**Kick-off: tapered roller bearing for marine drives**

Builders of marine drives need a bearing for a gear shaft that takes heavy thrust one way and some radial load. A second bearing takes the reverse thrust. We will make 200,000 a year.

**Fixed by the neighbours** (inch series M804049 / M804010, ABMA 19.2)
- Bearing bore 47.625 mm, +0.013/0; outside diameter 88.9 mm, +0.025/0.
- Inner ring 25.4 mm wide, outer ring 19.05 mm, assembled width 25.4 mm, +0.2/0.
- Shaft fillet up to 3.5 mm, housing fillet up to 3.3 mm.
- The host's shaft and housing seats are sized for press fits on these, with 0.02 to 0.07 mm of interference.
- The housing shoulder is open to 77 mm diameter; shaft parts in front of the inner ring stay within 56 mm. Between those diameters the host leaves 2 mm free beyond the faces.

**Duty**
- 15 kN thrust with 3 kN radial at 2,000 rpm for 1,000 hours (basic rating life).
- Peaks of 20 kN thrust with the same radial load, without lasting dents in the running surfaces.
- It runs in the drive's own gear oil, which has sulphur additives and reaches 120 °C. The oil must be able to flow through.

**Handling**
- Shaft and housing are fitted out separately, so the bearing must come apart into two units. Neither may shed a piece in any position.

**Cost**
- Works cost of 6 euros or less.

**Our shop**
- We are a rolling-bearing maker. We have no honing machine, so any very fine finish is a second step on a grinder and should stay simple.
- Final assembly is one operator per line, with no time for a separate fastening at each rolling element.

## Design

**What the thrust does to one roller**

Thrust dominates. On a cup raceway at angle α, each of Z rollers carries F/(Z sin α), and a radial load adds up to 2Fr/(Z cos α) on the worst one. With 17 rollers at 20 degrees, the 20 kN peak gives 3.44 + 0.38 = 3.8 kN. I enter 24 kN as the design thrust, a fifth above the peak.

The life target is 1,000 h × 60 × 2,000 = 120 million turns.

**How steep a raceway fits the space**

A shallow cup angle favours radial load. At 12 degrees the equivalent load under running duty is 0.4 × 3 + 1.88 × 15 = 29 kN, and a bearing rated at 81 kN lasts only about 30 million turns. A steep angle favours thrust but uses up the section. At 28 degrees the raceway falls 10.1 mm across the 19.05 mm cup. With the thin end as it is, only 8.1 mm would remain between cup and bore at the back, less than the small end of a roller.

I choose 20 degrees. The cup is then 2.4 mm thick at its front face and 9.3 mm at its back, before the edges are broken.

**One apex for everything that rolls**

Surface speeds match along a roller only if both raceways and all roller axes meet at one point on the shaft axis. I put it 122 mm above the cone's back face. The cone raceway is at 15 degrees, so the roller axes lie at 17.5 degrees and the rollers have a half-angle of 2.5 degrees.

The rollers are 18.5 mm long and 9.9 mm in mean diameter. The wall of the cone limits them: at the relief by the small rib it is 3.0 mm. Rollers 1 mm thicker, taken out of the cone, would leave about 2 mm.

By ISO 281, 17 such rollers with 16.8 mm of flank give a dynamic radial rating of about 81 kN.

**A cage, or more rollers**

Without a cage 21 rollers would fit, for about 17% more rating. Neighbouring rollers would then rub with their surfaces moving in opposite directions, at 2,000 rpm, and nothing would hold them to the cone. I use a cage and 17 rollers, which leaves 2.6 mm between neighbours at mid-length. An eighteenth roller would add 4% to the rating but cut the narrowest bridge of the cage from 2.8 to 2.1 mm. The bridges have to be bent at assembly, so I stay at 17.

**Where the squeeze goes**

The taper pushes each roller toward its large end with up to 2 sin 2.5° × 3.8 kN, about 330 N. A large rib on the cone takes this. A flat roller end would touch the rib at an edge, so the end is a sphere of 104 mm radius, and the rib's face is a shallow cone tangent to it. They touch 33.3 mm from the shaft axis, near the middle of a land that runs from 32.65 to 33.7 mm. Oil can wedge in on both sides.

Both raceways are plain straight cones. With no honing machine, a straight surface is the simplest to finish with a stone on the grinder. The relief for misalignment is all on the roller, whose flank falls away 0.015 mm toward each end.

**Steel for the rings**

Through-hardened rings would need a simpler heat treatment. But 0.07 mm of interference on a stiff 47.6 mm shaft can put up to 0.07/47.6 × 206,000 = 300 MPa of hoop tension into the cone, and shock comes on top. I choose case-hardening steel 16MnCr5 for both rings: a hard case for the rollers over a tough core. The rollers see no such tension and are 100Cr6, hardened through.

**A cage that costs little and holds the rollers**

A machined brass cage can be attacked by hot sulphur additives, and it costs metal and machining time that a 6-euro bearing cannot spare. Moulded polyamide is cheap but ages in 120 °C oil with sulphur additives. I take 1.5 mm DC01 sheet, pressed in one piece.

The wall lies outside the circle of roller centres. Each bridge has a wing on either side that reaches 0.65 mm into the window and leaves it 1.1 mm narrower than the roller, so a roller cannot fall outward. The wings are coined to 25 degrees a side, and the roller runs on a face instead of a pierced edge. The cage rides on the rollers. When centred, it clears the cup by at least 1.46 mm and the small rib by 1.75 mm; oil enters through that second gap.

A small rib on the cone stops the rollers sliding off. It overlaps their small ends by 1.05 mm, so the cone cannot go into a finished cage without forcing. Snapping it in would drag the rib over ground rollers. The cage is therefore made with its bridges bowed out 0.75 mm, and one stroke in a plain cone die closes them all after the cone is in. That suits a single operator.

**Making 200,000 sets**

- *Rings:* hot forged, turned in two chuckings, carburised, then ground. Forging cannot form an undercut, so the track between the cone's ribs is turned. A relief at the foot of each rib lets the wheel run out. Grinding takes 0.15 to 0.2 mm a side from a case of 0.8 to 1 mm.
- *Rollers,* 3.4 million a year: cold headed from wire, tumbled, hardened, then ground and finished with a stone on flank and large end. The taper lets them leave the die, and their corners are rounded because a die does not fill sharp ones. The small end stays as headed.
- *Cage:* blanked, drawn, pierced, coined on the wings and tumbled. It stays soft so that it can be closed.

Nothing is bought.

**Order of assembly**

1. Stand the bowed cage on its small end.
2. Load 17 rollers from one size group from inside, large ends up.
3. Lower the cone in; the rollers lean outward to let the small rib pass.
4. Close the cage in the die.
5. Turn the unit over and set the cup on it.

**Check against the brief**

- *Seats and widths:* met as drawn. Bore and outside diameter stand at the lower limits of their bands, 47.625 and 88.9 mm, and are to be ground to the middle. The rings are 25.4 and 19.05 mm wide; assembled width is 25.5 mm, in a band of 25.4 to 25.6 mm. Raceway and roller tolerances that keep it there have yet to be worked out.
- *Fillets:* met only line to line. The corners are drawn at exactly 3.5 and 3.3 mm, so their turning tolerance must lie on the clear side.
- *Space beyond the faces:* met. The cage stands 0.7 mm proud of the cup and 0.8 mm proud of the cone, where 2 mm is free. It is under 67 mm across there, inside the 77 mm opening. Its 60 mm bore clears the 56 mm shaft parts.
- *Life:* met by calculation. The load is 0.4 × 3 + 1.1 × 15 = 17.7 kN, and (81/17.7)^(10/3) = 159 million turns, or 1,330 hours.
- *Peak load:* met by calculation. The static rating is 44 × 0.864 × 17 × 16.8 × 9.9 × 0.94 N = 101 kN, against 13.6 kN.
- *Hot gear oil, free flow:* met. All pieces are steel, there is no seal, and the oil's way in is 1.75 mm wide. Rings and rollers must be tempered above 120 °C to keep their sizes.
- *Two units, nothing shed:* to be tested. With all play taken up, I estimate that a roller lifts 0.8 mm, against the 1.05 mm overlap.
- *Cost:* not costed. Steel, machine time, heat treatment and labour must be added up against the 6 euros before release. The pressed cage, the single closing stroke and the headed rollers serve it.
- *Shop limits:* met at assembly, where no roller has a fastening of its own. The straight raceways need only a stone on the grinder; the rollers' crowned flanks and spherical ends need one too, and that step is to be tested.

Three weak spots remain. I estimate that the small rib passes the leaning rollers with only 0.1 mm to spare, so the bow of the cage needs close control. Its tolerance and the rib's are still to be set, and the bow must grow if they use up that 0.1 mm. The rollers are held at the wings only; at its ends each window is as wide as the roller plus its play. And both ratings depend on the full hard case, since the core alone is far too soft for the rollers.

design.py (build123d, millimetres) builds the pieces and their assembly, and ends with product, the parts list, where each made piece names the folder of its shop programs. Its other words: bodies: what moves as one, the first standing still; joints: a tree, each at 0 in the pose drawn; lifts_off: kept on by its weight, or free to be pulled out; couples: gears, screws, belts and cables; order: each copy with the way it comes from, and how far; show: about six seconds of the product at work; set: formed after fitting; planet: wheels on a carrier; part_of: the larger machine; carries: the load of its use; yearly: how many are made in a year; spec: the ratings, loads, sizes and flows of such a product; aside: pushed off its place meanwhile.

FILE: design.py
from math import cos, pi, radians, sin, tan

from build123d import *


# Boundary sizes of the inch series M804049 / M804010 (ABMA 19.2): shaft seat 1 7/8 in, housing seat 3 1/2 in
BORE = 47.625
OUTSIDE = 88.9
WIDTH = 25.4  # of the cone, and of the whole bearing
BORE_BAND, OUTSIDE_BAND, WIDTH_BAND = 0.013, 0.025, 0.2  # tolerances, all plus; only the whole bearing's width is drawn to its middle
CUP_WIDTH = 19.05
SHAFT_FILLET = 3.5
HOUSING_FILLET = 3.3

# Both raceways and all rollers meet in one apex on the axis; angles are measured from the axis
APEX = 122  # height over the cone's back face
CUP_ANGLE = 20
CONE_ANGLE = 15
ROLLER_TILT = (CUP_ANGLE + CONE_ANGLE) / 2
ROLLER_TAPER = (CUP_ANGLE - CONE_ANGLE) / 2

# Cup
CUP_BACK = WIDTH + WIDTH_BAND / 2
CUP_FRONT = CUP_BACK - CUP_WIDTH
CUP_BACK_CHAMFER = 1
CUP_FRONT_CHAMFER = 0.5
CUP_FRONT_RADIUS = 0.8

# Rollers
ROLLERS = 17
FIRST_ROLLER = 12.5  # degrees from +x
ROLLER_LENGTH = 18.5
LARGE_END = 122.8  # from the apex
SMALL_END = LARGE_END - ROLLER_LENGTH
ROLLER_CORNER = 0.8
CROWN = 0.015  # by which the flank falls away toward each end, so that the ends carry no load
END_RADIUS = 104  # spherical large end
RECESS_D, RECESS_DEPTH = 4, 0.5  # in the large end

# Cone
BORE_CHAMFER = 0.6
SMALL_RIB_D = 56.5  # stands 1.1 over the rollers' small ends, and keeps them on the cone
SMALL_RIB_EDGE = 0.8  # leads the cone into the rollers
SMALL_RIB_GAP = 0.3  # to the rollers
LARGE_RIB_D, LARGE_RIB_EDGE = 68.5, 0.4
RIB_ANGLE = 15.4  # the large rib's face is a shallow cone, tangent to the roller ends
RELIEF_ANGLE, RELIEF_RADIUS = 30, 0.5  # grinding relief at the foot of each rib
SMALL_RELIEF, LARGE_RELIEF = 1, 0.75  # their widths on the raceway, which runs past the rollers' flanks
RIB_FOOT_D = 65.3  # where the relief comes out of the large rib's face
SMALL_RIB = SMALL_END - SMALL_RIB_GAP  # the ribs' faces, from the apex
LARGE_RIB = END_RADIUS + (LARGE_END - END_RADIUS) * cos(radians(ROLLER_TILT - RIB_ANGLE))

# Cage
SHEET = 1.5
CAGE_ANGLE = 19.2  # its outside points at the apex too
CAGE_TOP = 26.2  # proud of the rings' faces, so the housing's shoulder stays outside 77 and the shaft's inside 56
CAGE_RIM = 2.5  # height of the large ring's edge
CAGE_BORE = 60
CAGE_BEND = 2.5  # inner radius of the flange
POCKET_SIDE_PLAY, POCKET_END_PLAY = 0.1, 0.2  # at each side and each end
POCKET_CORNER = 0.8
WING = 0.65  # a wing on each side of a bridge stands so far into the window, and guides and keeps the roller
WING_FROM, WING_TO = 5.5, 14.5  # from the roller's large end
WING_SLOPE = 25  # of its coined face
POCKET_ENDS = -POCKET_END_PLAY, ROLLER_LENGTH + POCKET_END_PLAY
WING_ENDS = WING_FROM - WING, WING_TO + WING
CAGE_SPREAD = 0.75  # the bridges are bowed out so far until the cone is in; large ring, flange and bore are made to size
BOW_ROOT, BOW_KNEE = 2.5, WING_ENDS[1]  # from the roller's large end


def radius_at(angle, z):
    """Radius, at height z, of a cone that opens downward from the apex."""
    return (APEX - z) * tan(radians(angle))


def from_apex(angle, along, out=0):
    """(r, z) of a point so far along a line from the apex, and so far out from that line."""
    a = radians(angle)
    return along * sin(a) + out * cos(a), APEX - along * cos(a) + out * sin(a)


def rib_point(angle, along, r):
    """(r, z) on a rib's face, which stands square to a line from the apex."""
    r0, z0 = from_apex(angle, along)
    return r, z0 + (r - r0) * tan(radians(angle))


def roller_radius(z):
    """At z from the large end, without the crown."""
    return (LARGE_END - z) * tan(radians(ROLLER_TAPER))


def flank(z):
    return roller_radius(z) - CROWN * (2 * z / ROLLER_LENGTH - 1) ** 2, z


def roller_place(k):
    """Origin in the large end of roller k, z toward the apex, x toward the cup."""
    r, z = from_apex(ROLLER_TILT, LARGE_END)
    return Rot(Z=FIRST_ROLLER + k * 360 / ROLLERS) * Pos(r, 0, z) * Rot(Y=-ROLLER_TILT)


def corners(sketch, *points):
    return [sketch.vertices().sort_by_distance(point)[0] for point in points]


def make_cup():
    front_in, front_out = (radius_at(CUP_ANGLE, CUP_FRONT), CUP_FRONT), (OUTSIDE / 2, CUP_FRONT)
    back_in, back_out = (radius_at(CUP_ANGLE, CUP_BACK), CUP_BACK), (OUTSIDE / 2, CUP_BACK)
    with BuildPart() as cup:
        with BuildSketch(Plane.XZ) as section:
            Polygon(front_in, front_out, back_out, back_in, align=None)
            fillet(corners(section, back_out), HOUSING_FILLET)
            fillet(corners(section, front_out), CUP_FRONT_RADIUS)
            chamfer(corners(section, back_in), CUP_BACK_CHAMFER)
            chamfer(corners(section, front_in), CUP_FRONT_CHAMFER)
        revolve(axis=Axis.Z)
    return cup.part


def cone_track():
    """(r, z) from the small rib's tip through relief, raceway and relief to the large rib's tip."""
    race_end = from_apex(CONE_ANGLE, LARGE_RIB - LARGE_RELIEF)
    foot = rib_point(RIB_ANGLE, LARGE_RIB, RIB_FOOT_D / 2)
    return [
        rib_point(CONE_ANGLE, SMALL_RIB, SMALL_RIB_D / 2),
        from_apex(CONE_ANGLE, SMALL_RIB, -SMALL_RELIEF * tan(radians(RELIEF_ANGLE))),
        from_apex(CONE_ANGLE, SMALL_RIB + SMALL_RELIEF),
        race_end,
        (race_end[0], foot[1] - (foot[0] - race_end[0]) * tan(radians(RIB_ANGLE + RELIEF_ANGLE))),
        foot,
        rib_point(RIB_ANGLE, LARGE_RIB, LARGE_RIB_D / 2),
    ]


def make_cone():
    small_tip, small_relief, _, _, large_relief, _, large_tip = track = cone_track()
    front_in, front_out = (BORE / 2, WIDTH), (SMALL_RIB_D / 2, WIDTH)
    back_in, back_out = (BORE / 2, 0), (LARGE_RIB_D / 2, 0)
    with BuildPart() as cone:
        with BuildSketch(Plane.XZ) as section:
            Polygon(back_in, back_out, *reversed(track), front_out, front_in, align=None)
            fillet(corners(section, back_in), SHAFT_FILLET)
            fillet(corners(section, small_relief, large_relief), RELIEF_RADIUS)
            fillet(corners(section, back_out, large_tip), LARGE_RIB_EDGE)
            fillet(corners(section, front_out), SMALL_RIB_EDGE)
            chamfer(corners(section, front_in), BORE_CHAMFER)
        revolve(axis=Axis.Z)
    return cone.part


def make_roller():
    small, large = flank(ROLLER_LENGTH), flank(0)
    with BuildPart() as roller:
        with BuildSketch(Plane.XZ) as section:
            with BuildLine():
                ThreePointArc(large, flank(ROLLER_LENGTH / 2), small)
                Polyline(small, (0, ROLLER_LENGTH), (0, 0), large)
            make_face()
            with Locations((0, END_RADIUS)):
                Circle(END_RADIUS, mode=Mode.INTERSECT)
            fillet(corners(section, large, small), ROLLER_CORNER)
            Trapezoid(RECESS_D, RECESS_DEPTH, 45, align=(Align.CENTER, Align.MIN), mode=Mode.SUBTRACT)
        revolve(axis=Axis.Z)
    return roller.part


def cage_wall(z, depth=0):
    """(r, z) on the outside of the cage's wall, or so deep under it."""
    return radius_at(CAGE_ANGLE, z) - depth / cos(radians(CAGE_ANGLE)), z


def mirrored(side):
    return side + [(-y, z) for y, z in reversed(side)]


def window_outline(bow):
    """(y, z) round a window, in its roller's axes. bow(z): how far the bridges stand out until the cage is closed."""
    stations = [(z, 0) for z in POCKET_ENDS + WING_ENDS] + [(WING_FROM, WING), (WING_TO, WING)]
    return mirrored([(roller_radius(z) + POCKET_SIDE_PLAY - wing + bow(z) * sin(pi / ROLLERS), z) for z, wing in sorted(stations)])


def pocket_cuts(bow=lambda z: 0):
    """The pierced window, and the wedge that is coined off its wings so that they lie along the roller's flank."""
    slope, depth = radians(WING_SLOPE), roller_radius(0)
    with BuildPart() as window:
        with BuildSketch(Plane.YZ) as outline:
            Polygon(*window_outline(bow), align=None)
            fillet(outline.vertices(), POCKET_CORNER)
        extrude(amount=depth)
    with BuildPart() as wedge:
        for x in (0, depth):
            side = [((roller_radius(z) + POCKET_SIDE_PLAY) / cos(slope) - (x - bow(z)) * tan(slope) + bow(z) * sin(pi / ROLLERS), z) for z in WING_ENDS]
            with BuildSketch(Plane.YZ.offset(x)):
                Polygon(*mirrored(side), align=None)
        loft()
    return window.part, wedge.part


def make_cage():
    under = CAGE_TOP - SHEET
    outer_bend, inner_bend = cage_wall(CAGE_TOP), cage_wall(under, SHEET)
    window, wedge = pocket_cuts()
    with BuildPart() as cage:
        with BuildSketch(Plane.XZ) as section:
            Polygon(cage_wall(CAGE_RIM, SHEET), cage_wall(CAGE_RIM), outer_bend, (CAGE_BORE / 2, CAGE_TOP), (CAGE_BORE / 2, under), inner_bend, align=None)
            fillet(corners(section, outer_bend), CAGE_BEND + SHEET)
            fillet(corners(section, inner_bend), CAGE_BEND)
        revolve(axis=Axis.Z)
        with Locations([roller_place(k) for k in range(ROLLERS)]):
            add(window + wedge, mode=Mode.SUBTRACT)
    return cage.part


if __name__ == "__main__":
    roller = make_roller()
    assembly = Compound(children=[
        Location() * make_cone(),  # Cone-1
        Location() * make_cage(),  # Cage-1
        *[roller_place(k) * roller for k in range(ROLLERS)],  # Roller
        Location() * make_cup(),  # Cup-1
    ])

rollers = {f"Roller-{k + 1}": Plane(roller_place(k)) for k in range(ROLLERS)}
AXIS = {"at": [0, 0, WIDTH / 2], "axis": [0, 0, 1]}
CAGE_RATIO = sin(radians(CUP_ANGLE)) / (sin(radians(CUP_ANGLE)) + sin(radians(CONE_ANGLE)))  # of the cup's speed; 0.43 of the cone's in a fixed cup
ROLLER_RATIO = CAGE_RATIO * sin(radians(CONE_ANGLE)) / sin(radians(ROLLER_TAPER))
ROLLER_GIVE = 1.15  # of the small ends, outward between the bowed bridges, while the small rib passes
RING_STEEL = "case-hardening steel 16MnCr5"
THRUST = 24000

product = {
    "name": "Tapered roller bearing 47.625 x 88.9 x 25.4",
    "yearly": 200000,
    "part_of": "marine drive",
    "pieces": {
        "Cone": {"folder": "cone", "material": RING_STEEL, "finish": "ground steel"},
        "Cup": {"folder": "cup", "material": RING_STEEL, "finish": "ground steel"},
        "Roller": {"folder": "roller", "material": "bearing steel 100Cr6", "finish": "ground steel"},
        "Cage": {"folder": "cage", "material": "steel DC01", "finish": "matt steel", "set": True},
    },
    "bodies": {"cone": ["Cone-1"], "cup": ["Cup-1"], "cage": ["Cage-1"], **{name.lower(): [name] for name in rollers}},
    "joints": [
        {"name": "cup", "type": "hinge", "on": "cone", "moves": "cup", **AXIS, "lifts_off": True},
        # The cage floats on the rollers, and the rollers run between raceways, rib and pockets; neither has a pin
        {"name": "cage", "type": "hinge", "on": "cone", "moves": "cage", **AXIS},
        *[{"name": name.lower(), "type": "hinge", "on": "cage", "moves": name.lower(), "at": p.origin + p.z_dir * ROLLER_LENGTH / 2, "axis": p.z_dir}
          for name, p in rollers.items()],
    ],
    "couples": [
        # All rollers carry the cage round, and each rolls on both rings; one pair is named
        {"follows": "cage", "drive": "cup", "ratio": CAGE_RATIO, "between": ["Roller-1", "Cup-1"], "friction": True, "planet": True},
        *[{"follows": name.lower(), "drive": "cup", "ratio": ROLLER_RATIO, "between": [name, "Cup-1"], "friction": True, "planet": True}
          for name in rollers],
    ],
    # Cage, rollers and cone go together small end down, and are turned over for the cup
    "order": [
        {"put": ["Cage-1"]},
        *[{"put": [name], "from": -p.x_dir, "travel": 12} for name, p in rollers.items()],
        # The bridges are still bowed, and are closed after this step. The rollers lean out 4 degrees about their large ends; they are shifted whole
        {"put": ["Cone-1"], "from": [0, 0, -1], "travel": 30, "aside": {name: p.x_dir * ROLLER_GIVE for name, p in rollers.items()}},
        {"put": ["Cup-1"], "from": [0, 0, 1], "travel": 25},
    ],
    "show": [{"move": {"cup": 360}, "seconds": 6, "steady": True}],
    "carries": [{"on": ["Cup-1"], "newtons": THRUST}],
    "spec": {"size": [OUTSIDE, OUTSIDE, CAGE_TOP], "grams": 650},
}
